Subject: Dancing humanoid for our stage systems

Hello,

We build stage systems for theme parks and touring shows and sell them as complete acts. For the next ones we need a full-size humanoid robot that dances without a tether, its mirror-bright skeleton in view of the audience. We expect to take 100 a year and to service them ourselves.

It should pass for an adult on stage: between 1.45 and 1.8 m tall. Two stagehands have to lift it, so it may weigh 50 kg at most. Our choreography software addresses 32 body axes and 12 in the hands, and the robot has to match that. Our workshops are set up for 48 V. Our chargers give 53.3 V at 3 A through a three-pole GX16 plug.

It must stand and turn on one leg. On the beat, within half a second, it must lift either thigh straight ahead to 80 degrees from hanging. It must hold 1 kg in each hand at arm's length. We want 20 minutes of dancing from a charge.

The stages are indoors and dry. Robots fall in rehearsal, and a fall on the back or the chest must not damage the battery or the electronics. A stagehand must be able to cut the power of every joint at the robot itself. Each venue has a hoist with straps, which you may count on between acts.

This is a premium product. Looks and reliability come before price, though we do resell it and will ask what each expensive feature is for. Processes and suppliers are your choice.

Regards,
Head of Engineering, stage systems

**Design reasoning**

## What dancing asks of the joints

I size the joints for 57 kg, the estimated sum of the pieces, not for the 50 kg allowed. One leg weighs about 10 kg. Drive ratings are continuous / peak.

| Axis | Worst case | Need, N m | Drive, N m |
|---|---|---|---|
| Hip pitch | Thigh up in 0.5 s: 1.5 kg m² × 23 rad/s² + 27 | 61 | 100 / 335 |
| Hip roll | One leg: 47 kg × 9.81 × 0.18 m | 83, up to 94 estimated in the dance | 100 / 160 |
| Hip yaw | 45° turn in 0.5 s on one leg, arms out: 4 kg m² × 12.6 rad/s² | 50 | 60 / 160 |
| Knee | One leg, bent 49°: 54 kg × 9.81 × 0.164 m | 87 | 100 / 335 |
| Ankle pitch | On the toes: 559 N × 0.155 m | 87 | 38 / 112 |
| Ankle roll | On the sole's edge: 559 N × 0.044 m | 25 | 20 / 59 |
| Waist pitch | 18 kg leaning 45°: 32; arms level with 1 kg each: 38 more | 70 | 60 / 160 |
| Shoulder | Arm level: (1 kg × 0.63 m + 1.1 kg m of arm) × 9.81 | 17 | 19 / 56 |
| Elbow, arm twist | Forearm level, 1 kg | 7 | 11 / 30 |
| Wrist | Hand level, 1 kg | 2 | 3 / 7 |
| Neck pitch | (1.5 kg × 0.1 m + 0.15 kg of brow bar × 0.13 m) × 9.81 | 1.7 | 3 / 7 |
| Finger | 1 kg hooked on four fingers at 40 mm | 0.1 | 0.4 / 0.9 |

Limb masses and inertias are estimates. Toe stands, edge stands and a deep lean with loaded arms use peak torque, so they must be short.

## Where the big drives go

| Choice | Taken | Rejected | Why it loses |
|---|---|---|---|
| Hip pitch axis | Slanted 35° down outward | Level | Pelvis, drive and bracket take 54 + 66 + 58 = 178 mm along the axis. Slanted, the hip lies 146 mm out; level, 178 mm. Roll torque grows 1.22 times, to about 101 N m |
| Knee drive | High in the thigh, with crank and rod | On the knee axis | It would hang 425 mm from the hip, not 204 mm: 4.3 times the inertia |
| Ankle drives | Two in the calf, both working both axes | One for each axis | One gives 56 N m peak on its axis; the toes ask 87 |
| Holding when off | Hoist | 25 brakes | More mass on a robot that is already heavy |
| Link blanks | Milled from plate | Die castings | Dies for dozens of different links don't pay at 100 robots a year |

The slant has a price: pitch alone swings the thigh outward. To bring it straight ahead at 80°, the hip pitches 82° and rolls 29° inward. The ranges are 125° and 35°.

## Five drives for twenty-five joints

Each drive is a bright cylinder with a frameless motor, two encoders, its own driver board and a bought cycloidal reducer. The outside diameters are 134, 80, 64 and 52 mm. The 80 comes in two lengths, because the hip roll needs up to 94 N m continuously and its sisters give 60.

Speed sets the large drive's ratio. An 82° move in 0.5 s peaks at 2 × 82 / 0.5 = 328°/s. The 80 mm drive, geared 80:1, stops at 270°/s. The 134 mm drive has 28:1 and reaches 510°/s.

Seven bought 36 mm servos move wrists and neck, which makes 32 body axes. Twelve worm gear motors move the hands.

## Carrying the knee's force past the thigh

Crank and shank lever are both 50 mm, so the 221 mm rod runs parallel to the thigh and the ratio stays 1:1. At both ends of the 130° travel the crank stands 25° from the line of centres. The rod's arm is then 50 × sin 25° = 21 mm, and the peak force is 335 / 0.021 = 16 kN.

- The rod's weakest section is at the eye: (33 − 22) × 12 = 132 mm², so 120 MPa, about a quarter of the alloy's yield. The bore's notch and fatigue under the chrome have yet to be worked out.
- The crank is pressed on an 8 mm high pilot that takes this push. Eleven M6 screws carry the torque.
- Each rod end runs on needles round a 16 mm pin held in two cheeks.
- The vents over the crank are at most 3.5 mm wide, too narrow for a fingertip.

## An ankle with two axes in one place

A steel cross carries the pitch pin and the roll pin. Cranks in the calf pull the heel by two ball-ended rods. Together they pitch the foot; against each other they roll it. The leverage falls towards the ends of travel, so the table's ankle figures hold near the middle.

## What each family is made of

| Pieces | Material | Process | What it asks of the shape |
|---|---|---|---|
| Visible links | aluminium 7075-T6 | Milled, polished, chrome plated; arm tube turned | Open pockets; deep corners mostly of 8.5 mm radius |
| Thigh hub, chest frame, bars, neck plate and column, finger roots, thumb base | aluminium 7075-T6 | Milled, black anodised | The same |
| Drive housings, caps | aluminium 7075-T6 | Turned, drilled; caps also milled | Round, with all holes along the axis |
| Motor shafts | stainless steel 303 | Turned | Non-magnetic, for the encoder magnet in the mouth |
| Ankle rods, finger and link pins | stainless steel 303 | Turned | Round, with threaded or knurled ends |
| Knee and crank pins | bearing steel 100Cr6 | Turned, hardened, ground | Plain journals for needles |
| Ankle cross and pins | alloy steel 42CrMo4 | Milled or turned, nickel plated | Simple bores |
| Covers, bumper, fingertips | PA12 | Sintered from powder | Cover walls mostly of 2 to 3 mm; no tooling |
| Tray, insulating sheet, finger links, soles and brow pad | 5052, PC V0, stainless 304, rubber | Laser cut | Flat |
| Driver, power and hand boards | FR4 | Machine placed | Driver boards are round, to lie in the drives' caps |

Reducers, motors, bearings, rod ends, servos, battery, computer and camera are bought.

## Power, and stopping it

Thirteen cells in series at 4.1 V make the charger's 53.3 V. The pack holds 420 Wh, which allows at most 420 / (20/60) = 1,260 W on average for 20 minutes.

One cable for each limb carries 48 V and data from drive to drive, in loops outside the joints. Four hip and knee drives could draw 4 × 30 = 120 A, but the pack gives 60 A, so the controller has to share it out. Braking energy goes into a 2.2 ohm resistor on the chest frame: 54.4² / 2.2 = 1.3 kW.

The stop button on the back opens two switches in series, each by its own contact.

## Falling over

Two roll bars stand 27 mm further back than the button, and take the hoist's straps. A bumper behind the pelvis keeps cables and plugs off the floor. In front, two bars carry the breast plate 7 mm clear of the computer.

The face stands 6 mm further forward than the breast plate, so alone it would land first. A brow bar on the head plate reaches out through the visor, 20 mm ahead of the face, and ends in 8 mm of rubber. It passes over the camera and leaves it a free view up to 29° above level.

## Building and servicing it

Drives are closed and run in on the bench. The pelvis comes first, then waist and chest frame, with holes that let a straight driver through. Each leg is built apart and joined at the hip roll drive. A hub goes on the yaw drive first, while its screws can be reached; the thigh then slides on from the side.

Head and arms follow, and the chest's covers go on last. The brow bar goes in through the visor once the face is on; its four screws come from behind, before the back of the skull closes. Computer and battery share a tray, which comes out forward once breast plate, collar and breast bars are off.

## Check against the brief

- **Height 1.45 to 1.8 m:** met. 860 to the hip + 102 + 86 + 405 + 48 + 132 = 1,633 mm.
- **Mass 50 kg:** missed, at an estimated 57 kg. Lifting takes the hoist or a third person. 57 − 50 = 7 kg must come off, plus what the guards add: the milled links and the reducers' steel have to be thinned as far as their loads and the falls allow, and every piece weighed anew to see whether that is enough.
- **32 + 12 axes, 48 V, charger:** met. 25 drives + 7 servos = 32, and 2 × 6 = 12; 13 × 4.1 V = 53.3 V, through a three-pole GX16 socket.
- **One leg:** not shown yet. Hip roll needs up to 94 of 100 N m and the knee 87 of 100, on estimated masses to which the guards still add. If the weighed pieces leave no more room, the hip roll drive needs a longer stack and wider reducer discs. The stress in the one-sided hip, and whether the sole grips against the 50 N m of a fast turn, have to be calculated. Balance and the strength of the one-sided hip are to be tested.
- **Thigh to 80° in 0.5 s:** met on calculated range (82° of 125°, 29° of 35°), speed (328 of 510°/s) and torque (61 of 100 N m).
- **1 kg at arm's length:** to be tested. The shoulder has only 2 N m to spare, and the arm's mass is an estimate. The arm must be weighed: its own moment, taken as 1.1 kg m, may reach 1.3.
- **20 minutes:** to be tested. First the dance's average draw has to be summed and held against 1,260 W, less what charging to 4.1 V a cell leaves unfilled.
- **Falls on back and chest:** to be tested, once the blow on bars, screws, battery and boards is calculated; the roll bars are unpadded metal. The brow bar meets the floor before face and camera do, unless the head is tipped back more than 10° or turned far aside. The neck servos hold only 7 N m, so the blow folds the head back and the chin may follow; what it does to chin and servos has to be tested.
- **Stop at the robot:** provided; the circuit is to be tested. With no brakes, a stopped robot sinks. In legs and waist, each driver board then shorts its motor's windings through its own bridge, on a stored charge that lasts until the robot is down, so that the joints give way slowly; how slowly, how hard that brakes a joint at full speed, and which way the robot tips, is to be tested on the hoist. A hand-held radio stop, supplied with each robot, opens the same two switches from beyond the robot's falling reach. Its receiver on the power board has a contact in series with each of the button's, and opens both when the signal is lost; its range on a stage is to be tested, and so is whether a show's other radios break the signal, for that would drop the robot in mid-dance.
- **Indoor, dry stages:** suited; vents and plugs needn't be sealed there.
- **Service and reliability:** access is as described above; the life of reducers, needles and cable loops is still to be calculated.
- **Cost:** not costed; prices for milling, plating and reducers must be asked. The chrome is there for the mirror-bright look.

Some weak spots remain:

- Hip roll and yaw are held on one side only, by a yoke with a 16 mm cheek.
- The controller has to keep the legs apart, and to stop a nod at 21°, where the chin meets the collar.
- Ankle cranks and rods and the lower end of the knee rod are open, so hands stay away while the power is on. That isn't enough: guards on thigh, shank and foot must keep fingers out through the whole travel, and their room between the legs and beside the fully bent knee has to be worked out.
- The reducer ratings are demands that a supplier has yet to confirm.

The model that follows has neither the thinner pieces nor the guards yet. Weight, stopping, guards and the sums and tests left open above hold up its release.

design.py (build123d, millimetres) builds the pieces and their assembly, and ends with product, the parts list, where each made piece names the folder of its shop programs. Part 1 of 5:

FILE: design.py
"""A full-size dancing humanoid with a polished skeleton: 32 body axes and 12 in the hands.

A link is drawn for the upright robot's left side, about its own joint: x outward, y backward, z up."""
import math
from bisect import bisect
from collections import defaultdict
from contextlib import contextmanager
from dataclasses import dataclass, replace
from functools import cache
from itertools import accumulate

from build123d import *


def cos(degrees):
    return math.cos(math.radians(degrees))


def sin(degrees):
    return math.sin(math.radians(degrees))


def circle_of(radius, count, first=0.5):
    """Evenly spaced spots. Half a step on, they leave the x axis free for a socket or a dowel."""
    return [(radius * cos(a), radius * sin(a)) for a in (360 / count * (k + first) for k in range(count))]


def both(half):
    """The corners of a symmetric outline from those of its one half."""
    return [*half, *((-u, *rest) for u, *rest in reversed(half) if u)]


# ---- Screws and fits
PITCH = {2: 0.4, 3: 0.5, 4: 0.7, 5: 0.8, 6: 1.0, 8: 1.25}
HEAD = {2: 3.8, 3: 5.5, 4: 7, 5: 8.5, 6: 10}
KEY = {2: 1.5, 3: 2.5, 4: 3, 5: 4, 6: 5}
CLEARANCE = {2: 2.4, 3: 3.4, 4: 4.5, 5: 5.5, 6: 6.6}
COUNTERBORE = {2: 4.4, 3: 6.2, 4: 8, 5: 9.5, 6: 11}
PLAY, GLUE_GAP, BOND, TIGHT, BUSH_TIGHT, LEAD_IN = 0.04, 0.06, 0.02, 0.03, 0.04, 0.5  # BOND: round a bearing set in retaining compound
WALL, BOSS, BOSS_GRIP, SEAM = 2.5, 9, 3, 0.6  # printed covers
PILOT, DOWEL, SLEEVE_GAP, END_PLAY = 2, 3, 0.4, 0.4  # height of a pilot, clocking pin, room round a drive and under a pin's head


@dataclass(frozen=True)
class Drive:
    d: int
    length: int
    gear: int  # length of the reducer
    motor: int  # outside of the stator
    rotor: int
    shaft: int
    rear_pilot: int
    tie: tuple  # thread, length, depth in the pad, radius, count
    bolt: tuple  # thread, depth in the output, radius, count
    output: int
    pilot: int
    ratio: int
    torque: tuple  # the motor's, rated and peak, N m
    rating: tuple  # at the output: rated and peak N m, degrees a second
    amps: tuple  # peaks: from the 48 V bus, and in a phase
    grams: tuple  # stator and rotor
    closer: tuple  # thread and length of the two screws that close the drive
    roller: float  # of the output bearing
    phase: tuple  # the stator's three pins: x, pitch, diameter
    track: int  # radius at which the rotor's ring is read
    hollow: tuple  # the holes that lighten the wall between the ties: places round it, diameter
    discs: int = 9  # width of the reducer's two discs
    pilot_height: int = PILOT
    flange_places: int = 0  # where the output has further threads between its bolts
    kind: str = ""

    ties = property(lambda self: circle_of(*self.tie[3:]))
    bolts = property(lambda self: circle_of(*self.bolt[2:]))
    flange = property(lambda self: circle_of(self.bolt[2], self.flange_places, 0)[1:] if self.flange_places else self.bolts)
    nose = property(lambda self: self.length - self.gear)
    tie_seat = property(lambda self: self.tie[1] - self.tie[2])
    dowel = property(lambda self: (-self.tie[3], 0))
    dowel_length = property(lambda self: 5 * math.ceil((self.nose + 2 * DOWEL_PROUD) / 5))
    board = property(lambda self: self.motor - 2)
    board_screws = property(lambda self: [(0, k * (self.board / 2 - 3.2)) for k in (1, -1)])
    bearing = property(lambda self: self.shaft + 9)
    front_bearing = property(lambda self: self.nose + 0.5 - BEARING_WIDTH)
    mouth = property(lambda self: self.d / 2 - 1.6)  # of the bus socket
    socket_pins = property(lambda self: [(self.board / 2 - SOCKET_IN + 2, k * 4.2) for k in (-1, 1)])
    socket_ribs = property(lambda self: [(self.motor / 2 + 2.3, k * SOCKET_BODY[0] / 2) for k in (-1, 1)])
    phase_pins = property(lambda self: [(self.phase[0], k * self.phase[1]) for k in (1, 0, -1)])
    sensor_pins = property(lambda self: [(self.phase[0], k * (self.phase[1] + self.phase[2] / 2 + 3.5)) for k in (1, -1) if self.d >= 80])  # of the winding's thermistor
    shaft_end = property(lambda self: self.nose + self.discs + 1)
    race_half = property(lambda self: self.roller * cos(45))
    race_seat = property(lambda self: self.tie_seat - round(2 * self.race_half + 2))

    @property
    def closers(self):
        radius, angle = self.motor / 2 + self.closer[0], 180 - 360 / self.tie[4]
        return [(radius * cos(angle), k * radius * sin(angle)) for k in (1, -1)]

    @property
    def hollows(self):
        (places, d), taken = self.hollow, [*self.ties, *self.closers, self.dowel]
        return [(u, v) for u, v in circle_of(self.tie[3], places, 0) if (u < 0 or abs(v) > SOCKET_BODY[0] / 2 + d) and all(math.dist((u, v), spot) > d + 1 for spot in taken)]

    def pin_row(self, radius):
        pins = self.phase_pins + self.sensor_pins
        return belt((*min(pins), radius), (*max(pins), radius))

    def piece(self, name):
        """The long drive shares cap, board, sockets, bearings and encoder ring with the short one."""
        return f"{name} {self.d} {self.kind * name.startswith(LENGTHENED)}".strip()


# The windings give 0.163, 0.107, 0.08 and 0.07 N m per A, and 44 to 47 V at top speed. The bus current gives the peak torque up to a third of that speed
LARGE = Drive(134, 66, 24, 115, 84, 17, 60, (5, 65, 7, 62, 6), (6, 8, 32, 6), 108, 30, -28, (4.0, 13), (100, 335, 510), (30, 80), (780, 330), (4, 45), 5, (-49, 13, 3.5), 20, (48, 6.5),
              pilot_height=8, flange_places=12)
MEDIUM = Drive(80, 68, 28, 64, 40, 15, 40, (4, 70, 8, 36, 6), (5, 8, 20, 6), 58, 20, -80, (1.0, 3.2), (60, 160, 270), (12, 30), (230, 75), (3, 40), 5, (-25.5, 7, 2), 13, (36, 4.7))
SMALL = Drive(64, 60, 24, 50, 30, 12, 30, (3, 60, 6, 28.5, 6), (4, 6, 15, 6), 44, 16, -50, (0.5, 1.6), (19, 56, 540), (10, 20), (110, 40), (3, 40), 4, (-18.8, 6.5, 2), 11, (24, 4.4))
MINI = Drive(52, 54, 21, 38, 24, 10, 22, (3, 55, 6, 22.5, 4), (4, 6, 12.5, 4), 35, 14, -80, (0.2, 0.7), (11, 30, 420), (5, 10), (50, 20), (3, 35), 2.5, (-14, 4.4, 1.3), 9, (24, 4.4))
# The hip's roll drive holds the body on one leg, with 83 to 94 N m: its stack is 26 long for 17, and its discs 15 wide for 9
LONG = replace(MEDIUM, kind="long", length=78, gear=29, tie=(4, 80, 8, 36, 6), ratio=-90, torque=(1.5, 3.2), rating=(100, 160, 240), grams=(330, 115), closer=(3, 50), discs=15)
DRIVES, LENGTHENED = (LARGE, MEDIUM, LONG, SMALL, MINI), ("Drive housing", "Motor shaft", "Stator", "Rotor", "Reducer", "Encoder stem")
CAP_FLOOR, BOARD_Z, BOARD, BOARD_LEDGE, BOARD_BOSS, CAP, SPIGOT = 2, 5, 1.6, 2.5, 5.5, 13.5, 1.5
BULKHEAD_Z, BULKHEAD, BEARING_Z, BEARING_WIDTH, HUB_WALL, STATOR_Z, END_TURNS = CAP - SPIGOT, 2.5, 13, 5, 2, 19, 4
MAGNET_Z, MAGNET, RING, SHAFT_FLAT, OUTPUT_PROUD, OUTPUT_WEB, STEM = 8.6, (5, 2.5), (4, 1.5), 0.8, 1.5, 4, 3
CLOSER_SEAT, CLOSER_THREAD, STACK_DOWEL, DOWEL_PROUD = 4.2, 9.5, 4, 3
BUS_PAD, PAD_GAP, PIN_RELIEF, SENSOR_PIN = (3.2, 4), 2, 3.4, (1, 2.4)  # bare pads stay 2 mm from the cap, those of the phases 1.7; a thermistor's pin and its collar
SOCKET_WIDTH, SOCKET_HEIGHT, SOCKET_IN, SOCKET_BODY, SOCKET_RIB, EDGE = 14, 5.2, 6.5, (18, 8.4), 3.4, 0.3
PLUG_IN, PLUG_OUT, PLUG_HOOD, PLUG_NECK = 6, 18, (15, 8.4), 12
LATCH, BARB, CATCH = (0.8, 3, 7), 0.5, (2, 4.2)  # a latch's thickness, width and length outside; how deep in the socket its barb begins and ends
ANGLED_EXIT = Plane((0, PLUG_NECK, PLUG_OUT - PLUG_HOOD[1] / 2), (1, 0, 0), (0, 1, 0))
SERVO, SERVO_PILOTS, SERVO_REAR, SERVO_BOLTS, SERVO_PAD = 36, (14, 8), circle_of(13, 4), circle_of(9.5, 4), 6  # as long as wide

# ---- Skeleton
HIP_SLANT, HIP_OUT, THIGH, SHANK, ANKLE = 35, 178, 425, 370, 65
WAIST, SHOULDER_X, SHOULDER_Z, SHOULDER_SLANT = 86, 195, 304, 20
ARM_OUT, UPPER_ARM, FOREARM, WRIST, NECK_BASE, NECK = 32, 260, 232, 48, 312, 51
HIP_AXIS = Vector(cos(HIP_SLANT), 0, -sin(HIP_SLANT))
SHOULDER_AXIS = Vector(cos(SHOULDER_SLANT), 0, sin(SHOULDER_SLANT))
# Within them the controller has to keep the legs apart, and to stop a nod at 21 degrees, where the chin meets the collar
RANGES = {"hip pitch": (-45, 125), "hip roll": (-35, 45), "hip yaw": (-45, 45), "knee": (0, 130), "ankle pitch": (-45, 50), "ankle roll": (-25, 25),
          "waist roll": (-30, 30), "waist pitch": (-30, 45), "waist yaw": (-45, 45), "neck yaw": (-70, 70), "neck pitch": (-57.5, 50), "neck roll": (-30, 30),
          "shoulder pitch": (-50, 170), "shoulder roll": (-10, 140), "arm twist": (-120, 120), "elbow": (0, 130), "forearm twist": (-120, 120),
          "wrist tilt": (-25, 25), "wrist bend": (-60, 60), "thumb swing": (0, 90), "thumb": (0, 60),
          "index": (0, 90), "middle": (0, 90), "ring": (0, 90), "little": (0, 90)}
PELVIS_TURN = (10, 5, 2)
POSE = {"hip pitch": (23, 39), "hip roll": (11, -10), "hip yaw": (31, -23), "knee": (49, 43.5),
        "waist roll": 4, "waist pitch": -4, "waist yaw": 1, "neck yaw": 0, "neck pitch": -8, "neck roll": 3,
        "shoulder pitch": (119, 90), "shoulder roll": (72, 76), "arm twist": (-94, -51), "elbow": (36, 46), "forearm twist": (25, 0),
        "wrist tilt": (0, 0), "wrist bend": (-20, -14), "thumb swing": (80, 75), "thumb": (25, 30),
        "index": (25, 45), "middle": (30, 50), "ring": (35, 50), "little": (40, 50)}
FIST, OPEN_HAND = dict.fromkeys(("index", "middle", "ring", "little"), (40, 35)), {"index": (-20, -40), "middle": (-25, -45), "ring": (-30, -45), "little": (-35, -45)}
DANCE = [(1.3, {"hip pitch": (50, 0), "hip roll": (8, 0), "hip yaw": (-15, 0), "knee": (40, 0), "ankle pitch": (20, 0), "ankle roll": (-8, 0), "waist roll": -10, "neck roll": 10,
                "shoulder pitch": (-14, 15), "shoulder roll": (-13, -17), "arm twist": (82, 40), "elbow": (56, 46), "forearm twist": (18, 43), "wrist bend": (42, 37), **OPEN_HAND}),
         (1.3, {"waist yaw": 28, "neck yaw": 40, "shoulder pitch": (-125, -30), "shoulder roll": (-42, -52), "arm twist": (94, 51), "elbow": (40, 30), "forearm twist": (-40, 50),
                "wrist tilt": (12, -12), "thumb swing": (-60, -55), **FIST}),
         (1.3, {"hip pitch": (0, 42), "hip roll": (0, 20), "hip yaw": (0, 25), "knee": (0, 40), "ankle pitch": (0, 15), "ankle roll": (0, -8), "waist yaw": -28, "waist roll": 6, "neck yaw": -40,
                "shoulder pitch": (-55, -100), "shoulder roll": (-48, -44), "arm twist": (94, 51), "elbow": (40, 30), "forearm twist": (30, -50), "thumb swing": (-60, -55), **FIST}),
         (1.1, {"waist pitch": 26, "neck pitch": 22, "shoulder pitch": (-100, -70), "shoulder roll": (-8, -12), "arm twist": (94, 51), "elbow": (-22, -32), "thumb": (-20, -25), **OPEN_HAND}),
         (1.2, {})]

# ---- Pelvis: a V about the waist's roll axis
V_INSIDE, V_OUTSIDE, V_TOP, V_FOOT, V_FLOOR, V_DEPTH = 44, 54, 88, -72, -50, 68
V_PLATE, V_ARCH, V_STRIP, V_SCREWS = 8, 43, 74, (-50, -36, -22, -9, 10)
HIP_SEAT = Plane(HIP_AXIS * V_OUTSIDE, (sin(HIP_SLANT), 0, cos(HIP_SLANT)), HIP_AXIS)
HIP_SOCKET = -120
WAIST_ROLL_SEAT = Plane((0, -V_DEPTH, 0), (cos(60), 0, sin(60)), (0, 1, 0))
V_FRONT = Plane((0, -V_DEPTH - V_PLATE, 0), (1, 0, 0), (0, -1, 0))
GUARD_SCREWS, GUARD_HEIGHT, GUARD_LIFT = [(79, 16), (79, -16)], 46, 3
GUARD = [(-88, -76, 52), (102, -76, 62), (102, 76, 62), (-88, 76, 52)]
GUARD_NOTCH = (-64, -20, -10, 20, 8)  # open to the rim: the guard goes on over plug and cables, and leaves room for two fingertips
SHIELD, SHIELD_HEIGHT, SHIELD_SCREWS = [(0, 3, 31), (0, -50, 9)], 15, [(0, 25), (0, -46)]
PELVIS_CLIP = Plane((6, V_DEPTH, -58), (1, 0, 0), (0, 1, 0))
BUMPER, BUMPER_TOP, BUMPER_ARCH, BUMPER_SCREWS = 38, 46, (24, 26), (-12, 34)  # its height, its ends up the V, the arch over the clips, its screws up the V
IMU_SIZE, IMU_Z, IMU_SCREWS = (22, 24, 11), -8, both([(15, -8)])

# ---- Hip bracket and yoke; the waist has a shorter yoke of the same kind
HIP_REACH = HIP_OUT - V_OUTSIDE - LARGE.length
HIP_BARREL, HIP_FLANGE, HIP_FRONT, HIP_BACK, HIP_WALL, HIP_GRIP, HIP_PLUG = 44, 58, -48, 4, 13, 8, 120
HIP_EYE, HIP_DIMPLE = 24, (-2, 33, 7, 10, 90)  # the two dark hollows in the bracket's front
DOT, HIP_DOTS = (4.5, 2), [(30, 22), (26, 40)]  # a small blind hole's width and depth
YOKE_REACH, YOKE_PAD, YOKE_DISC, YOKE_THICK, YOKE_GRIP = 45, 12, 31, 16, 12
YOKE_HALF, YOKE_CRADLE, YOKE_FILLET = 41, 44, 8  # the cradle that joins cheek and pad behind the bracket

# ---- Thigh, with the knee's drive
THIGH_TOP = -YOKE_REACH - YOKE_PAD - MEDIUM.length
KNEE_DRIVE_Z, KNEE_DRIVE_X = -204, 38
KNEE_SOCKET, KNEE_BAY = 60, (17, 22)  # the plug looks down, in a bay of the thigh that leaves room for two fingertips: its half width and the x of its floor
HUB_HALF, HUB_END, HUB_FILLET, HUB_GRIP, HUB_GAP = 31, 26, 8.5, 6, 0.5  # the hub between the yaw drive and the thigh, and the room all round it
HUB_SEAT, HUB_EAR, HUB_SCREW_GRIP, HUB_PIN = 0, 8.5, 19, (6, 40)  # the one face on which it meets the thigh
HUB_SCREWS, HUB_PINS = both([(51, -128), (58, -156)]), both([(54.5, -142)])
KNEE_LUG, KNEE_HALF, KNEE_FORK, KNEE_PIN, KNEE_PIN_THREAD = 27, 20.4, 22, 20, (8, 13)
CUP_TIGHT = 0.03  # drawn cups in light alloy sit in R6 bores: 0.024 to 0.037 under their 22 and 26 mm
KNEE_CUP, KNEE_CUP_WIDTHS, THRUST_WASHER = 26, (16, 10), (22, 38, 1.5)  # an HN2016 on the rod's side, an HK2010 on the other
THIGH_OUT, THIGH_IN = 47, -26
THIGH_SIDE = [(-30, -68, 8), (-53, -68, 8), (-82, -188, 30), (-70, -244, 120), (-22, -372, 120), (-KNEE_LUG, -410, 40), (-KNEE_LUG, -THIGH - KNEE_LUG, KNEE_LUG),
              (KNEE_LUG, -THIGH - KNEE_LUG, KNEE_LUG), (KNEE_LUG, -412, 30), (15, -378, 60), (60, -262, 60), (76, -204, 60), (58, -114, 12), (-17, -114, 12)]
THIGH_FRONT = [(-8, -64), (THIGH_IN, -116, 30), (THIGH_IN, -275, 150), (-17, -362, 80), (-KNEE_HALF, -392, 30), (-KNEE_HALF, -460), (KNEE_HALF, -460),
               (KNEE_HALF, -392, 30), (16, -366, 50), (THIGH_OUT, -268, 90), (THIGH_OUT, -108, 40), (36, -64)]
THIGH_FACET = [(-60, 18, -50), (-125, 21, -68), (-188, 24, -82), (-262, 26, -63), (-372, 2, -22), (-400, 22, -25)]  # z, and where the bevel leaves the front
THIGH_POCKETS = {8: [(-1, -272, 47), (-3, -350, 14)], 15: [(-1, -272, 47), (-3, -328, 20)], 22: [(-19, -270, 28), (-3, -305, 24)], 32: [(-19, -270, 28), (-11, -277, 21)]}  # by the x of their floors
THIGH_WINDOW = (18, 36, -184, -121, 8.5)  # in the rear wall, which is whole beside the drive to bear the rod's push
SEAT_POCKET = (45, 10, 60, 2.5)  # under a large drive, between pilot and ties: radius, half width, half angle, floor
THIGH_SLIT, THIGH_DOT = (-11, -378, 2, 25), (4, -84)
THIGH_INNER_SCREWS, THIGH_OUTER_SCREWS = [*both([(42, -137)]), (-56, -254)], [(0, -160), (0, -248)]
THIGH_CLIP, CLIP_SPACER = Plane((28, 14, -345), (0, -1, 0), (1, 0, 0)), 8
HIP_CLIP = Plane((THIGH_OUT, 54, -152), (0, 1, 0), (1, 0, 0))  # keeps the knee's cable on the side of the thigh
CRANK, CRANK_ANGLE, CRANK_THICK, ROD_EYE, ROD_WIDTH = 50, 155, 10, 16.5, 17
CRANK_BORE, CRANK_GRIP = LARGE.pilot - PLAY - TIGHT, 4
CRANK_PIN, NEEDLE, ROD_THICK, PULLER = 16, 22, 12, (6, 6)  # the first three are an HN1612's
# Each end of the rod lies in a clevis: its outline about the pin, the slot, the outer cheek, and the pin's depth in the inner one
CLEVIS, CLEVIS_SLOT, CLEVIS_CHEEK, PIN_DEPTH, KEEPER = [(0, 0, 15), (-11, 0, 6), (-8, -26, 8), (1, -26, 8)], ROD_THICK + 1, 7, 9, (-12.5, 0)
CLEVIS_FLOOR, CLEVIS_ROOT = 19, 4  # from the pin to the bridge, and the radius at which that meets the cheeks
CRANK_PIN_LENGTH = PIN_DEPTH + CLEVIS_SLOT + CLEVIS_CHEEK
CRANK_X = KNEE_DRIVE_X - LARGE.length
CLEVIS_X = CRANK_X - CRANK_THICK
ROD_X = CLEVIS_X - 0.5
CRANK_ROOM = (67, -62.5)  # radius and x of the drum in the cover that the crank swings in
# Rows of a cover: along, from, to, below, above, fullness, widest line
THIGH_INNER_COVER = [(-356, -33, 40, -31, 31, 3.5, 0), (-290, -50, 60, -35, 35, 4, 0), (-240, -68, 72, -38, 38, 4.5, 0),
                     (-195, -76, 76, -39, 39, 4.5, 0), (-150, -68, 66, -37, 37, 4.5, 0), (-92, -56, 52, -30, 30, 3.5, 0)]
THIGH_OUTER_COVER = [(-262, -40, 36, -8, 8, 3, 0), (-232, -58, 56, -11, 11, 3, 0), (-195, -66, 62, -12, 12, 3, 0), (-165, -60, 54, -11, 11, 3, 0), (-138, -46, 40, -8, 8, 3, 0)]
LOUVRE = (3.5, 2.5)  # the widest gap in a vent over the crank, which no fingertip enters (ISO 13857: 4), and the bar between two
THIGH_RIM_DOTS = [(-54, -158), (-61, -178), (-64, -198), (-61, -218), (-55, -238), (-41, -278), (-34, -298), (-28, -318)]
THIGH_VENTS = [[(-30, -160, 6), (-32, -176, 7)], [(8, -146, 6), (14, -156, 7)], [(-42, -206, 5), (-38, -232, 5)], [(-8, -196, 9), (-6, -222, 8)],
               [(30, -186, 6), (30, -214, 6)], [(22, -250, 7), (16, -272, 6)], [(-22, -268, 6), (-14, -300, 5)], [(6, -304, 5), (3, -324, 4)], [(-22, -126, 5), (-24, -136, 5)]]

# ---- Shank, with the two ankle drives
SHANK_HALF, SHANK_BARREL, ANKLE_DRIVES_Z, SHANK_FLOOR, KNEE_SLOT = 33, 35.5, (-88, -158), 7, -52
ANKLE_SOCKETS = (25, 45)  # they look down and take angled plugs, whose cables lie along the calf, clear of the floor and of the thigh
ANKLE_LUG, ANKLE_HALF, ANKLE_GAP, ANKLE_SLOT = 14, 21, 12.5, 42
SHANK_SIDE = [(0, 0, KNEE_LUG), (-42, -44, -18), (0, ANKLE_DRIVES_Z[0], SHANK_BARREL), (-39, -123, -8.5), (0, ANKLE_DRIVES_Z[1], SHANK_BARREL), (-48, -208, -30), (0, -SHANK, ANKLE_LUG)]
SHANK_FRONT = [(SHANK_HALF, 40), (SHANK_HALF, -192, 10), (21, -210, 20), (18, -305, 100), (ANKLE_HALF, -328, 30), (ANKLE_HALF, -400)]
SHANK_WINDOW, SHANK_FACET = (-226, -306, 8), (-208, -332, 6)
ANKLE_COVER, ANKLE_COVER_HEIGHT, ANKLE_COVER_SCREWS = 31, 8, [(21, 0), (-21, 0)]
ANKLE_CRANK, ANKLE_CRANK_THICK, ANKLE_BOSS, CRANK_REST = 38, 7, 12, -6  # at rest it stands midway in its swing
BALL, BALL_SCREW, CRANK_BALL, HEEL_BALL, EYE, EYE_SHANK, ANKLE_ROD, ROD_THREAD = 20, 8, 14, 20, (26, 6.5), 32, 9.525, 8  # M8 rod ends, and the widths of their balls
KNEE_CLIP = Plane((SHANK_HALF, 4, -21), (0, 0, -1), (1, 0, 0))  # keeps the cable out of the crank's way
ANKLE_CRANK_X = SMALL.length + SHANK_FLOOR - SHANK_HALF
HEEL_BAR = (10, 39, -9)  # half its length, behind and below the ankle
E_CLIP, E_CLIP_GROOVE = (6, 12, 0.7), 0.8  # DIN 6799 for shafts of 7 to 9: groove, outside, thickness, and the groove's width
CROSS_HALF, CROSS_HEIGHT, PITCH_PIN, ROLL_PIN, BUSH_WALL, BUSH, SET_SCREW_Y = (11.4, 15.9), 22, 15, 8, 1, 8, 11.5

# ---- Foot
SOLE, FOOT_PLATE, FOOT_GAP, LUG_THICK = 5, 6, 17, 8
ROLL_PIN_GRIP = 2 * (FOOT_GAP + LUG_THICK + END_PLAY)
FOOTPRINT = [(0, -121, 34), (3, -90, 41), (98, -12, -70), (0, 34, 31)]
FOOT_SCREWS = both([(27, -106), (18, 32)])  # under toes and heel, where the plate hardly bends
FOOT_RIB = (7, 16, -136, 5)  # two run from the instep to the toes: width, height at the root, end, fillet
INSTEP, INSTEP_TOP = (21, -38, -27), -31  # the bright bar across the foot: half its width, its front and its back
INSTEP_DOTS = both([(15, -32.5)])
FOOT_SHELL = [(-155, -44, 44, -21, 21, 2.8, 0), (-68, -41, 41, -23, 23, 2.8, 0), (-40, -33, 33, -24, 24, 3.2, 0),
              (-12, -28, 28, -19, 19, 4, 0), (20, -31, 31, -17, 17, 4, 0), (65, -31, 31, -17, 17, 3.5, 0)]

# ---- Waist and chest; the chest's origin is on the waist's pitch axis
WAIST_BARREL, WAIST_LUG, WAIST_SPAN, WAIST_WINDOW = 43.5, 30, (-19, 43), (18, 22)
CHEST_BASE, CHEST_HALF, CHEST_SIDE, SHOULDER_WALL, SHOULDER_PAD = YOKE_REACH + YOKE_PAD + MEDIUM.length, 24, 82, 10, 24
CHEST_SOLE, CHEST_SLOPE = 44, 20  # half the frame's foot, and its rise from there to the sides
RESISTOR, RESISTOR_BODY, RESISTOR_FOOT, RESISTOR_LUG, RESISTOR_SCREWS = (47, 28, 15), 14, 2.5, 35, [(19, 10.5), (-19, -10.5)]  # a 50 W aluminium case
RESISTOR_SEAT = Plane((CHEST_SOLE + 16 * cos(CHEST_SLOPE), 0, CHEST_BASE + 16 * sin(CHEST_SLOPE)), (0, 1, 0), (sin(CHEST_SLOPE), 0, -cos(CHEST_SLOPE)))
SHOULDER_REACH, SHOULDER_BARREL, SHOULDER_WALL_Y = 45, 34, 8
SHOULDER_FACE = Plane(Vector(SHOULDER_X, 0, SHOULDER_Z) - SHOULDER_AXIS * (SHOULDER_REACH + SMALL.length), (0, 1, 0), -SHOULDER_AXIS)
BREAST_BAR_X, BREAST_BAR_FEET, BREAST_BAR, BREAST_BAR_REACH, BREAST_BAR_KNEE = 59, (136.5, 301), (10, 18), -72, 250  # it stands out past the computer
TRAY, TRAY_HALF, TRAY_SCREWS, SPACER_SPOTS = 3.04, 65, both([(BREAST_BAR_X, z) for z in BREAST_BAR_FEET]), both([(77.5, 157), (77.5, 205)])
ROLL_BAR_X, ROLL_BAR_FEET, ROLL_BAR, ROLL_BAR_REACH = 72, (142, 296), (12, 16), 128  # on its back, a hand still gets under the stop button
ROLL_BAR_BEND, ROLL_BAR_FALL, ROLL_BAR_ROOM = 62, 30, (5.5, 13)  # its upper leg falls away behind the shoulder; room under each leg lets the flank slide off
NECK_PLATE, NECK_PILOT, NECK_SCREWS, DRIVER_HOLE = (66, 40), 18, both([(27, 14), (27, -14)]), 9
BATTERY, BATTERY_Z, BATTERY_SCREWS = (128, 120, 76), 212, both([(57, 172), (57, 264)])
SHEET = (120, 76, 1)  # insulates the pack from the power board's pins
BATTERY_CHANNEL = (102, 3.5)  # clears the screws in the tray
COMPUTER, COMPUTER_Z, COMPUTER_SCREWS = (106, 106, 38), 185, both([(45, 141), (45, 229)])
SPACER, POWER_BOARD, STOP_Z, STOP_SEAT, FAN, FAN_Z, FAN_Y = 32, (166, 64), 252, (75, 83), 40, 116, 64
SWITCH_X, SWITCH_Z, SWITCH_SEAT, NUT_WELL, PANEL_THREAD, PANEL_FLATS = 30, 286, (73, 76), 30, 16, 14.8  # main switch, and the charging socket beside it
POWER_BOARD_Z, CAN_PORTS_X, FAN_SCREWS = 183, -60, [(16, FAN_Z + 16), (-16, FAN_Z - 16)]
OUTLETS = {"left arm": (58, 1), "neck": (38, 1), "battery": (12, 1), "stop": (-14, 1), "right arm": (-58, 1),  # x, and the upper or lower edge
           "brake": (58, -1), "left leg": (38, -1), "waist": (-58, -1), "fan": (10, -1), "computer": (-18, -1), "right leg": (-38, -1)}
POWER_BOARD_SCREWS = [(x, z - POWER_BOARD_Z) for x, z in SPACER_SPOTS]
BREAST_SCREWS, COLLAR_SCREWS, BACK_SCREWS = both([(BREAST_BAR_X, 236), (BREAST_BAR_X, 149)]), both([(45, 306.5)]), both([(52, 303.5), (52, 133)])
FLANK_SCREWS = {way: [(way * 11, 158), (way * 11, 182)] for way in (1, -1)}
CHEST_SHELL = [(72, -58, 58, -58, 56, 3), (90, -78, 78, -72, 70, 3.2), (120, -96, 96, -82, 80, 3.5), (160, -106, 106, -86, 84, 3.5), (220, -108, 108, -86, 84, 3.5),
               (265, -110, 110, -77, 79, 3.5), (300, -101, 101, -58, 66, 3.2), (324, -76, 76, -43, 52, 2.8), (342, -40, 40, -30, 36, 2.4)]
PANEL_HALF, PANEL_TOP, PANEL_PROUD, CHEST_SPLIT, SHOULDER_HOLE, SHOULDER_RING = 66, 268, 5, 8, 68, (86, 27)
FLANK_VENTS = [(80, 126, 5, 10), (84, 158, 6, 14), (85, 194, 7, 16), (80, 230, 5, 9), (76, 284, 4, 8)]
FLANK_DOTS, RING_VENT, COLLAR_DOTS = [(73, z) for z in (142, 176, 213, 250)], (106, 271, 3.5, 13, SHOULDER_SLANT), both([(51, 282)])

# ---- Arm
ARM_YOKE_REACH, ARM_PAD, ARM_YOKE_DISC, ARM_YOKE_THICK, SHOULDER_SLOT = 38, 7, 27, 8, (26, -24, 3.5, 11, 45)
TUBE_TOP = -ARM_YOKE_REACH - ARM_PAD - MINI.length
FORK_REACH, FORK_PAD, TUBE_D, TUBE_BORE, TUBE_GRIP = 29, 7, (52, 45), 33, 6
TUBE_RECESSES = [(43, -12, -60), (40, -60, -112)]  # diameter, from, to: they thin the wall behind the mouth
TUBE_LENGTH, TUBE_SCREWS = UPPER_ARM + TUBE_TOP - FORK_REACH - FORK_PAD, circle_of(19.4, 4)
ELBOW_REACH, ELBOW_DISC = 58, 26
FOREARM_TOP = -ELBOW_REACH - ARM_PAD - MINI.length
FOREARM_PAD, SPINE_X, SPINE_HALF, FOREARM_SCREWS = 6, 15, 19, [(0, -134), (0, -202)]
HAND_BOARD, HAND_BOARD_Z, HAND_BOARD_SCREWS, HAND_BOARD_LIFT = (54, 36), -168, both([(23, 14), (23, -14)]), 2
HAND_OUTLETS = {"bus": (22, 0), "wrist": (-22, 0), "fingers": (-11, -13)}
FOREARM_SHELL = [(-208, -29, 29, -31, 31, 3.2, 0), (-180, -33, 33, -34, 34, 2.8, 0), (-140, -37, 37, -37, 37, 2.5, 0), (-105, -35, 35, -35, 35, 2.3, 0), (-79, -31, 31, -31, 31, 2.1, 0)]
FOREARM_RELIEF, FOREARM_BAND, FOREARM_EYES = 1.2, (-103, -97), both([(15, -124)])
FOREARM_PANEL = both([(8, -108, 3), (8, -150, 20), (9, -190, 20), (14, -196, 2), (14, -206, 2)])
CUFF, CUFF_Z, CUFF_SCREWS = (58, 62, 19), (-215.5, -208.5), both([(9, -212)])
EAR, BRIDGE = 19, (20, 28)

# ---- Hand: the palm looks inward, the thumb forward
PALM_X, KNUCKLE_Z, FINGERS = (-10, 6), -128, {"index": -30, "middle": -10, "ring": 10, "little": 30}
PALM = [(-24, -24), (-31, -33, 6), (-31, -56, 10), (-41, -72, 10), (-41, -116, 2), (41, -116, 2), (41, -58, 30), (24, -24, 10)]
PALM_POCKET = [(-28, -36, 5), (-28, -60, 8), (-36.1, -74, 8), (-36.1, -82), (36.1, -82), (36.1, -60, 20), (22, -36, 8)]
PALM_SCREWS = [(20, -96), (-20, -96)]
HAND_BACK = [(-115, -38, 38, -8, 8, 3.5, 0), (-90, -39, 39, -11, 11, 3, 0), (-70, -37, 38, -12, 12, 3, 0), (-52, -29, 35, -11, 11, 3, 0), (-30, -26, 24, -9, 9, 3, 0)]
PALM_PAD = [(-115, -39, 39, -9, 9, 4, 0), (-90, -39, 39, -10, 10, 4, 0), (-72, -37, 38, -13, 13, 4, 0), (-54, -30, 35, -17, 17, 4, 0), (-31, -29, 26, -17, 17, 4, 0)]
MICRO, MICRO_HEAD, MICRO_BODY, MICRO_SCREWS, MICRO_SHAFT, MICRO_FLANGE = 12, 9, (10, 42), (16, 36), 6, 11  # finger motor
PHALANX, FINGER_HALF, LINK_PIN, LINK_SHEET, FINGER_GAP = 40, 8, (5, 5), 1.52, 0.3
# Shouldered pins: the smooth journal that the joint runs on, its length, the knurled shank, its length, and the head
FINGER_PINS = {"Finger pin": (4, FINGER_HALF - MICRO_HEAD / 2 + 0.2, 3, 8, 5.4), "Link pin": (3, FINGER_GAP + LINK_SHEET + 0.2, 2, 5.5, 4.4)}
FINGER_EYE, LINK_EYE = (sizes[0] for sizes in FINGER_PINS.values())
FINGERTIP = [(0, 0, 6.5), (-1, -20, 6.8), (-8, -36, 5.5)]
THUMB_AT, THUMB_LEAN, THUMB_REACH = Plane((-16, -42, -44), (-1, 0, 0), (0, 1, 0)), 25, 58
THUMB_WALL, THUMB_LEADS = 3, 26
THUMB_KNUCKLE = Plane((0, -THUMB_REACH * sin(THUMB_LEAN), -THUMB_REACH * cos(THUMB_LEAN)), (0, cos(THUMB_LEAN), -sin(THUMB_LEAN)), (0, sin(THUMB_LEAN), cos(THUMB_LEAN)))

# ---- Neck and head; the head's origin is on the neck's roll axis
NECK_D, NECK_BORE, NECK_FLOOR = 46, 28, 5
NECK_SOCKET = 45  # the pitch servo's socket looks so far down, out of the sweep of the link's bridge
CAMERA, CAMERA_Z, CAMERA_SCREWS = (90, 25, 25), 34, both([(22.5, 34)])
BROW_HALF, BROW_REACH, BROW_SCREWS = 25, -110, both([(18, 64), (18, 53.5)])  # the bar stands out past the face, above the camera's view
BROW_PAD, BROW_PAD_Z = (48, 12, 8), 79
FACE_SCREWS, SKULL_SCREWS, SKULL_SPLIT, SKULL_WALL = both([(55, 41)]), both([(55, 27)]), -12, 3
SKULL = [(-98, -28, 28, -80, -26, 2.3), (-80, -43, 43, -89, 4, 2.4), (-55, -57, 57, -94, 42, 2.4), (-20, -68, 68, -97, 72, 2.4), (20, -72, 72, -98, 90, 2.4),
         (55, -71, 71, -96, 92, 2.3), (132, -68, 68, -92, 89, 2.2)]
VISOR, MOUTH = both([(0, 76, 60), (47, 66, 22), (49, -14, 8)]), both([(47, -29, 5), (42, -66, 18)])
SKULL_VENTS = [(25, 97, 13, 9)]

TWIN, POLES, HAND_WAY = 3.2, {"plus": -3.6, "minus": 3.6}, 9
GROMMET, GROMMET_BORES, CLIP, CLIP_FOOT = (12, 16), {"leg": 6, "arm": 5, "forearm": 4}, (9, 4), 1.6  # a grommet's groove and rim; a clip's eye from its screw
# Where a grommet or a clip holds a cable, and the way that it runs there
GUIDES = {"leg grommet": Plane((38, 69, 94), (1, 0, 0), (0, cos(40), -sin(40))), "arm grommet": Plane((104, 42, 232), (0, 1, 0), (1, 0, 0)),
          "forearm grommet": Plane((0, 36, -146), (1, 0, 0), (0, -1, 0)),
          **{name: Plane(clip.from_local_coords((CLIP[0], 0, CLIP[1])), clip.x_dir, clip.y_dir * way) for name, clip, way in
             (("pelvis clip", PELVIS_CLIP, 1), ("hip clip", HIP_CLIP, -1), ("thigh clip", THIGH_CLIP, 1), ("knee clip", KNEE_CLIP, 1))}}
OUTLET_Y, OUTLET_REACH, PACK_TOP = CHEST_HALF + SPACER + BOARD + 3, POWER_BOARD[1] / 2 - 1, BATTERY_Z + BATTERY[1] / 2
TERMINALS = {**{f"pack {pole}": ("chest", (OUTLETS["battery"][0] + x, 16, PACK_TOP), (0, 0, 1)) for pole, x in POLES.items()},
             **{f"board {pole}": ("chest", (OUTLETS["battery"][0] + x, OUTLET_Y, POWER_BOARD_Z + OUTLET_REACH), (0, 0, 1)) for pole, x in POLES.items()},
             **{name: ("chest", (k * SWITCH_X, SWITCH_SEAT[1] - 18, SWITCH_Z), (0, -1, 0)) for name, k in (("main switch", 1), ("charging socket", -1))},
             **{name: ("chest", (k * SWITCH_X, 2, PACK_TOP), (0, 0, 1)) for name, k in (("pack switch", 1), ("pack charge", -1))},
             "button": ("chest", (0, 64, STOP_Z - 7), (0, 0, -1)),
             "fan motor": ("chest", (OUTLETS["fan"][0], FAN_Y - 4, FAN_Z - FAN / 2), (0, 0, -1)), "inertial unit": ("pelvis", (-IMU_SIZE[0] / 2, V_FRONT.origin.Y - 2.5, 0), (-1, 0, 0)),
             "computer inlet": ("chest", (-36, -46, COMPUTER_Z - COMPUTER[1] / 2), (0, 0, -1)), "computer port": ("chest", (-26, -46, COMPUTER_Z + COMPUTER[1] / 2), (0, 0, 1)),
             "can ports": ("chest", (CAN_PORTS_X, CHEST_HALF + SPACER + BOARD + 2, POWER_BOARD_Z), (0, 1, 0)), "computer side": ("chest", (-COMPUTER[0] / 2, -46, 212), (-1, 0, 0)),
             "computer foot": ("chest", (-14, -46, COMPUTER_Z - COMPUTER[1] / 2), (0, 0, -1)),
             **{f"brake {pole}": ("chest", (OUTLETS["brake"][0] + 0.7 * x, OUTLET_Y, POWER_BOARD_Z - OUTLET_REACH), (0, 0, -1)) for pole, x in POLES.items()},
             **{f"{end} lug": ("chest", RESISTOR_SEAT.from_local_coords((k * RESISTOR_LUG, 0, RESISTOR[2] / 2)), (0, k, 0)) for end, k in (("rear", 1), ("front", -1))},
             "camera": ("head", (0, -SERVO / 2 - SERVO_PAD, CAMERA_Z), (0, 1, 0)),
             **{f"{name} outlet": ("forearm", (SPINE_X - HAND_BOARD_LIFT - BOARD, v, HAND_BOARD_Z + u), (-1, 0, 0)) for name, (u, v) in HAND_OUTLETS.items()},
             **{f"{name} motor": ("hand", (0, y, KNUCKLE_Z + MICRO_BODY[1]), (0, 0, 1)) for name, y in FINGERS.items()},
             "swing motor": ("hand", THUMB_AT.offset(MICRO_BODY[1]).origin, (0, 1, 0)), "swing head": ("hand", THUMB_AT.origin + (0, 7, MICRO_HEAD / 2), (0, 0, 1)),
             "thumb motor": ("thumb base", THUMB_KNUCKLE.from_local_coords((MICRO / 2, 0, THUMB_LEADS)), THUMB_KNUCKLE.x_dir)}
# Thickness, from, to, and the spots, grommets and clips that a cable passes on each link
TRUNK_CABLES = [
    (5, "pack plus", "board plus", {"chest": [(8, 31, 293), (9, 56, 286), (10, 58, 248)]}),
    (5, "pack minus", "board minus", {"chest": [(15, 31, 293), (14, 53, 287), (15, 57, 249)]}),
    (3, "pack switch", "main switch", {"chest": [(28, 12, 296), (30, 36, 296)]}),
    (3, "pack charge", "charging socket", {"chest": [(-28, 12, 296), (-30, 36, 296)]}),
    (3, "stop", "button", {"chest": [(-24, 59, 231), (-50, 61, 237), (-50, 69, 212), (-18, 70, 217)]}),
    (3, "fan", "fan motor", {"chest": [(15, 46, 130), (30, 36, 108), (25, 41, 79)]}),
    (4, "computer", "computer inlet", {"chest": [(-25, 52, 132), (-46, 28, 120), (-52, -4, 112), (-42, -38, 112)]}),
    (3, "can ports", "computer side", {"chest": [(-66, 71, 189), (-80, 65, 201), (-102, 7, 218), (-80, -40, 213)]}),
    (5, "waist", "waist yaw", {"chest": [(-61, 52, 121), (-36, 44, 74)], "waist yoke": [(-76, 39, 43), (-82, 5, 50)]}),
    (5, "waist yaw", "waist pitch", {"waist yoke": [(-78, 7, 48), (-66, 13, 3)], "waist cross": [(-29, 60, 78), (9, 77, 84)]}),
    (5, "waist pitch", "waist roll", {"waist cross": [(61, 81, 92), (82, 31, 95), (52, -35, 94)], "pelvis": [(41, -54, 62)]}),
    (3, "computer foot", "inertial unit", {"chest": [(-20, -44, 100), (-30, -38, 83)], "waist yoke": [(-66, -38, 44), (-77, -28, -5)], "waist cross": [(-71, -54, 68)], "pelvis": [(-56, -82, 35), (-40, -79, 2)]}),
    (2.5, "brake plus", "rear lug", {"chest": [(60, 52, 131)]}),
    (2.5, "brake minus", "front lug", {"chest": [(66, 52, 126), (76, 28, 112), (86, -24, 113), (77, -47, 119)]}),
    (4, "neck", "neck yaw", {"chest": [(39, 59, 250), (38, 52, 288), (41, 28, 318), (33, 8, 323)]}),
    (4, "neck yaw", "neck pitch", {"chest": [(40, 5, 368), (30, 37, 365)], "neck": [(3, 42, -39)]}),
    (4, "neck pitch", "neck roll", {"neck": [(-14, 28, -21), (-24, 38, -4), (-37, 10, 19)], "neck link": [(-34, 3, 33)]}),
    (3, "computer port", "camera", {"chest": [(-28, -41, 280), (-35, -23, 318), (-32, 9, 337)], "neck": [(-43, 11, -26), (-55, 6, 3)], "neck link": [(-44, 10, 47)], "head": [(-16, 16, 34)]}),
]
LIMB_CABLES = [
    (6, "leg", "hip pitch", {"chest": [(38, 55, 116), "leg grommet", (50, 108, 74)], "pelvis": [(86, 104, 115), (73, 85, 31), (22, 99, 14), (7, 75, -21), "pelvis clip", (5, 73, -91), (13, 61, -143), (42, 78, -144), (36, 96, -96)]}),
    (6, "hip pitch", "hip roll", {"pelvis": [(25, 88, -96), (51, 81, -126)], "hip": [(-33, 88, -17), (34, 75, 22)]}),
    (6, "hip roll", "hip yaw", {"hip": [(54, 21, 26)], "hip yoke": [(66, 69, -9), (28, 87, -54)]}),
    (6, "hip yaw", "knee", {"hip yoke": [(7, 82, -56), (32, 90, -58)], "thigh": [(83, 55, -75), (58, 61, -132), "hip clip", (58, 66, -215), (72, 66, -261), (67, 63, -289), (46, 55, -297)]}),
    (6, "knee", "ankle pitch", {"thigh": [(33, 53, -298), (37, 44, -314), (34, 13, -327), "thigh clip", (41, -23, -406)], "shank": [(43, -22, -9), "knee clip", (37, 28, -36), (28, 40, -56), (22, 41, -92)]}),
    (6, "ankle pitch", "ankle roll", {"shank": [(10, 41, -115), (16, 45, -127), (11, 50, -143), (-15, 45, -167), (-13, 35, -184)]}),
    (5, "arm", "shoulder pitch", {"chest": [(65, 58, 230), (83, 47, 236), "arm grommet", (133, 48, 214), (166, 49, 182), (189, 22, 197)], "shoulder": [(-45, 74, -10)]}),
    (5, "shoulder pitch", "shoulder roll", {"shoulder": [(-52, 70, 4), (-55, 44, 39), (-51, -1, 58), (-30, -19, 62)]}),
    (5, "shoulder roll", "arm twist", {"shoulder": [(-28, -2, 64), (-14, 38, 41)], "shoulder yoke": [(4, 53, -6), (23, 64, -41)]}),
    (5, "arm twist", "elbow", {"shoulder yoke": [(32, 77, -73)], "upper arm": [(-2, 35, -173), (-16, 75, -240)]}),
    (5, "elbow", "forearm twist", {"upper arm": [(-29, 83, -286)], "elbow yoke": [(10, 85, -56)]}),
    (4, "forearm twist", "bus outlet", {"elbow yoke": [(-2, 82, -77)], "forearm": [(12, 90, -132), (0, 58, -147), "forearm grommet", (-5, 13, -146), (2, 3, -146)]}),
    (4, "wrist outlet", "wrist tilt", {"forearm": [(-18, 3, -192), (-21, 17, -210), (-3, 30, -228)]}),
    (4, "wrist tilt", "wrist bend", {"forearm": [(14, 42, -245)], "wrist": [(32, 38, -36), (31, 14, -43)]}),
    (4, "fingers outlet", "middle motor", {"forearm": [(-4, -16, -188), (-3, -22, -211), (5, -31, -237)], "wrist": [(27, -36, -30), (46, -14, -34)], "hand": [(36, 13, -7), (17, 12, -28), (8, 3, -40)]}),
    (2, "middle motor", "index motor", {"hand": [(0, -20, -76)]}),
    (2, "middle motor", "ring motor", {"hand": [(0, 0, -76)]}),
    (2, "ring motor", "little motor", {"hand": [(0, 20, -76)]}),
    (2, "ring motor", "swing motor", {"hand": [(-3, 12, -64), (-14, 11, -52)]}),
    (3, "swing head", "thumb motor", {"hand": [(-20, -37, -14), (-38, -50, -17)]}),
]


# ======== Sketches and features
def belt(*circles):
    """The face inside a belt laid anticlockwise round circles (u, v, r). A negative radius presses in from outside."""
    runs = []
    for (u, v, r), (u2, v2, r2) in zip(circles, [*circles[1:], circles[0]]):
        angle = math.atan2(v2 - v, u2 - u) - math.acos(max(-1, min(1, (r - r2) / math.hypot(u2 - u, v2 - v))))
        out = Vector(math.cos(angle), math.sin(angle))
        runs.append((Vector(u, v) + out * r, Vector(u2, v2) + out * r2, Vector(-out.Y, out.X)))
    edges = []
    for (start, end, way), (onward, _, _) in zip(runs, runs[1:] + runs[:1]):
        edges += [Edge.make_line(start, end)] if (end - start).length > 1e-5 else []
        edges += [Edge.make_tangent_arc(end, way, onward)] if (onward - end).length > 1e-5 else []
    return Face(Wire(edges))


def outline(corners):
    """A polygon of corners (u, v) or (u, v, radius)."""
    if sum(a[0] * b[1] - a[1] * b[0] for a, b in zip(corners, corners[1:] + corners[:1])) < 0:
        corners = corners[::-1]
    circles = []
    for before, (u, v, *radius), after in zip(corners[-1:] + corners[:-1], corners, corners[1:] + corners[:1]):
        back, onward = ((Vector(*p[:2]) - Vector(u, v)).normalized() for p in (before, after))
        r = radius[0] if radius else 0
        centre = Vector(u, v) + (back + onward) * (r / abs(back.cross(onward).Z) if r else 0)
        circles.append((centre.X, centre.Y, math.copysign(r, onward.cross(back).Z)))
    return belt(*(c for c, onward in zip(circles, circles[1:] + circles[:1]) if math.dist(c, onward) > 1e-6))


def panel(u0, u1, v0, v1, radius=0):
    return outline([(u0, v0, radius), (u1, v0, radius), (u1, v1, radius), (u0, v1, radius)])


def centred(width, height, radius=0):
    return panel(-width / 2, width / 2, -height / 2, height / 2, radius)


def disc(d, u=0, v=0):
    return Face(Wire.make_circle(d / 2, Plane((u, v, 0))))


def discs(d, spots):
    return Sketch([disc(d, *spot) for spot in spots])


def oval(u, v, across, along, turn=0):
    return Pos(u, v) * Rot(0, 0, turn) * belt((0, along - across, across), (0, across - along, across))


def hexagon(flats):
    return outline(circle_of(flats / 2 / cos(30), 6))


def dee(d, flat):
    """A round section with a flat."""
    return (disc(d) - panel(d / 2 - flat, d, -d, d)).face()


def along(plane, sketch, start, end, mode=Mode.ADD, rims=(0, 0)):
    """Extrudes a sketch between two heights over a plane. rims rounds the edges at its start and its end."""
    solid = extrude(plane.offset(start) * sketch, abs(end - start), dir=plane.z_dir * math.copysign(1, end - start), mode=Mode.PRIVATE)
    for radius, height in zip(rims, (start, end)):
        if radius:
            solid = solid.fillet(radius, [e for e in solid.edges() if all(abs((e @ t - plane.origin).dot(plane.z_dir) - height) < 1e-4 for t in (0, 0.5, 1))])
    return solid if mode == Mode.PRIVATE else add(solid, mode=mode)


def along_x(sketch, start, end, mode=Mode.ADD, rims=(0, 0)):
    return along(Plane.YZ, sketch, start, end, mode, rims)


def along_y(sketch, start, end, mode=Mode.ADD, rims=(0, 0)):
    return along(Plane.XZ, sketch, -start, -end, mode, rims)


def along_z(sketch, start, end, mode=Mode.ADD, rims=(0, 0)):
    return along(Plane.XY, sketch, start, end, mode, rims)


def turned(profile, plane=Plane.XY, mode=Mode.ADD):
    """Revolves corners (r, z) about a plane's normal."""
    revolve(plane * (Plane.XZ * outline(profile)), Axis(plane.origin, plane.z_dir), mode=mode)


def bore(plane, d, depth):
    """A round seat under a face, with its lead-in."""
    turned([(0, 0), (d / 2 + LEAD_IN, 0), (d / 2, -LEAD_IN), (d / 2, -depth), (0, -depth)], plane, Mode.SUBTRACT)


def tapped(plane, size, spots, depth, blind=True):
    along(plane, discs(size, spots), 0, -depth, Mode.SUBTRACT)
    if blind:
        along(plane, discs(size - PITCH[size], spots), -depth, -depth - 2.5 * PITCH[size], Mode.SUBTRACT)


def screw_holes(plane, size, spots, grip, room=0):
    """Clearance holes over the face that is screwed down, counterbored from grip up to room."""
    along(plane, discs(CLEARANCE[size], spots), 0, grip, Mode.SUBTRACT)
    if room:
        along(plane, discs(COUNTERBORE[size], spots), grip, room, Mode.SUBTRACT)


def behind(plane):
    return Plane(plane.origin, plane.x_dir, -plane.z_dir)


def within(outer, inner):
    """A plane that is given in another plane's coordinates."""
    return Plane(outer.location * inner.location)


def drive_seat(plane, drive, thick=0, turns=(0,)):
    """Pilot, threads and dowel hole for the back of a drive: through a pad of that thickness, or blind. turns: the ways that the drive may stand."""
    bore(plane, drive.rear_pilot, thick or PILOT + 1)
    tapped(plane, drive.tie[0], drive.ties, thick or drive.tie[2] + 1, not thick)
    dowel_holes(plane, drive, turns)


def seat_pocket():
    radius, half, angle, _ = SEAT_POCKET
    u, v = radius * cos(angle), radius * sin(angle)
    return belt((u, -v, half), (0, 0, radius + half), (u, v, half), (0, 0, half - radius))


def dowel_holes(plane, drive, turns=(0,)):
    along(plane, Sketch([Rot(0, 0, turn) * disc(STACK_DOWEL + 0.1, *drive.dowel) for turn in turns]), 0, -DOWEL_PROUD - 0.5, Mode.SUBTRACT)


def output_seat(plane, drive, grip, room=0, pilot=0):
    """Pilot, dowel holes and screw holes for a drive's output. The plane's normal points into the link."""
    bore(behind(plane), drive.pilot, pilot or drive.pilot_height + 1)
    along(plane, discs(DOWEL + 0.1, both([(drive.bolt[2], 0)])), 0, PILOT + 0.5, Mode.SUBTRACT)
    screw_holes(plane, drive.bolt[0], drive.bolts, grip, room)


def servo_seat(plane, output=False, thick=SERVO_PAD, sunk=True):
    """Pilot and screw holes for the back or the output of a servo. The plane's normal points into the link."""
    bore(behind(plane), SERVO_PILOTS[output], thick)
    screw_holes(plane, 3, SERVO_BOLTS if output else SERVO_REAR, BOSS_GRIP if sunk else thick, thick * sunk)


def posts(plane, spots, height=120):
    """Screw bosses, to be left standing in a cover's room."""
    return along(plane, discs(BOSS, spots), 0, height, Mode.PRIVATE)


def grommet_seat(plane):
    """A flat web in a curved wall."""
    along(plane, disc(GROMMET[1] + 6), -5, 5)
    for way in (1, -1):
        along(plane, disc(GROMMET[1] + 1), way, way * 8, Mode.SUBTRACT)
    along(plane, disc(GROMMET[0]), -1, 1, Mode.SUBTRACT)


def mirrored(piece):
    with BuildPart() as other:
        add(piece)
        mirror(about=Plane.XZ, mode=Mode.REPLACE)
    return other.part

def section(x, y0, y1, z0, z1, n, mid, side):
    """The outline across X at x: y0 to y1 wide at height mid, z0 to z1 high. n: 2 an ellipse, 6 nearly square."""
    y, half, edges = (y0 + y1) / 2, (y1 - y0) / 2, []
    for high in (z1 - mid, z0 - mid):
        turns = [k * math.pi / 400 for k in range(401)]
        rise = [abs(math.sin(t)) ** (2 / n) if 0 < k < 400 else 0 for k, t in enumerate(turns)]
        fine = [Vector(x, y + half * math.copysign(abs(math.cos(t)) ** (2 / n), math.cos(t)), mid + high * r) for t, r in zip(turns, rise)]
        run = [0, *accumulate((b - a).length for a, b in zip(fine, fine[1:]))]
        spots = [(bisect(run, s := run[-1] * k / 12) - 1, s) for k in range(1, 12)]
        points = [fine[0], *(fine[i] + (fine[i + 1] - fine[i]) * ((s - run[i]) / (run[i + 1] - run[i])) for i, s in spots), fine[-1]]
        ways = [Vector(0, 0, math.copysign(run[-1] / 12, way * high)) for way in (1, -1)]
        edges.append(Edge.make_spline(points, ways, parameters=list(range(13)), scale=False))
    return Wire([edges[side < 0], Edge.make_line((x, y0, mid), (x, y1, mid))] if side else edges)


def domed(row, depth):
    """Rows that close an end over a depth."""
    x, y0, y1, z0, z1, n, mid = row
    y = (y0 + y1) / 2
    return [(x + depth * (1 - math.sqrt(1 - f * f)), y + (y0 - y) * f, y + (y1 - y) * f, mid + (z0 - mid) * f, mid + (z1 - mid) * f, n, mid)
            for f in (0.12, 0.2, 0.3, 0.4, 0.5, 0.6, 0.7, 0.8, 0.87, 0.93, 0.97, 0.99, 1)]


def even(rows):
    """Rows at even steps, on curves that pass through the given ones and never overshoot them."""
    steps = [math.hypot(b[0] - a[0], max(abs(v - u) for u, v in zip(a[1:5], b[1:5]))) for a, b in zip(rows, rows[1:])]
    rates = [[(v - u) / h for u, v in zip(a, b)] for a, b, h in zip(rows, rows[1:], steps)]
    slopes = [rates[0], *([2 * p * q / (p + q) if p * q > 0 else 0 for p, q in zip(a, b)] for a, b in zip(rates, rates[1:])), rates[-1]]
    out, count = [], min(max(round(sum(steps) / 15), 20), 40)
    for i in range(count):
        s, k = i * sum(steps) / (count - 1), 0
        while k < len(steps) - 1 and s > steps[k]:
            s, k = s - steps[k], k + 1
        t, h = s / steps[k], steps[k]
        out.append([(1 + 2 * t) * (1 - t) ** 2 * a + t * (1 - t) ** 2 * h * p + t * t * (3 - 2 * t) * b + t * t * (t - 1) * h * q
                    for a, b, p, q in zip(rows[k], rows[k + 1], slopes[k], slopes[k + 1])])
    return out


def sculpted(rows, plane, wall=0.0, domes=(0, 0), side=0):
    """A smooth solid along a plane's X through rows, or with wall the room inside it. domes close its ends; side keeps one half."""
    rows = [(*r[:6], r[6] if len(r) > 6 else (r[3] + r[4]) / 2) for r in rows]
    near = [(rows[max(k - 1, 0)], rows[min(k + 1, len(rows) - 1)]) for k in range(len(rows))]
    rows = [(r[0], *(r[i] + wall * math.hypot(1, (b[i] - a[i]) / (b[0] - a[0])) * (1 if i % 2 else -1) for i in range(1, 5)), *r[5:]) for r, (a, b) in zip(rows, near)]
    for way, depth in zip((1, -1), domes):
        first, *rest = rows[::way]
        first = (first[0] + way * (wall if depth else -bool(wall)), *first[1:])
        rows = ((domed(first, way * (depth - wall)) if depth else [first]) + rest)[::way]
    return Solid.make_loft([plane * section(*r[:6], r[6] - side * bool(wall), side) for r in even(rows)])


UPRIGHT = Plane((0, 0, 0), (0, 0, 1), (0, 1, 0))


def sideways(x, way):
    """For a cover along a limb whose rim lies at x, and which bulges outward (1) or inward (-1)."""
    return dict(plane=Plane((x, 0, 0), (0, 0, 1), (-1, 0, 0)), side=-way)


def facing(x, way):
    """The plane at x that looks outward (1) or inward (-1). Its first coordinate is y times way, its second z."""
    return Plane((x, 0, 0), (0, way, 0), (way, 0, 0))


def inward(spots):
    return [(-y, z) for y, z in spots]


def front(y):
    """The plane at y that looks forward, with x and z as its coordinates."""
    return Plane.XZ.offset(-y)
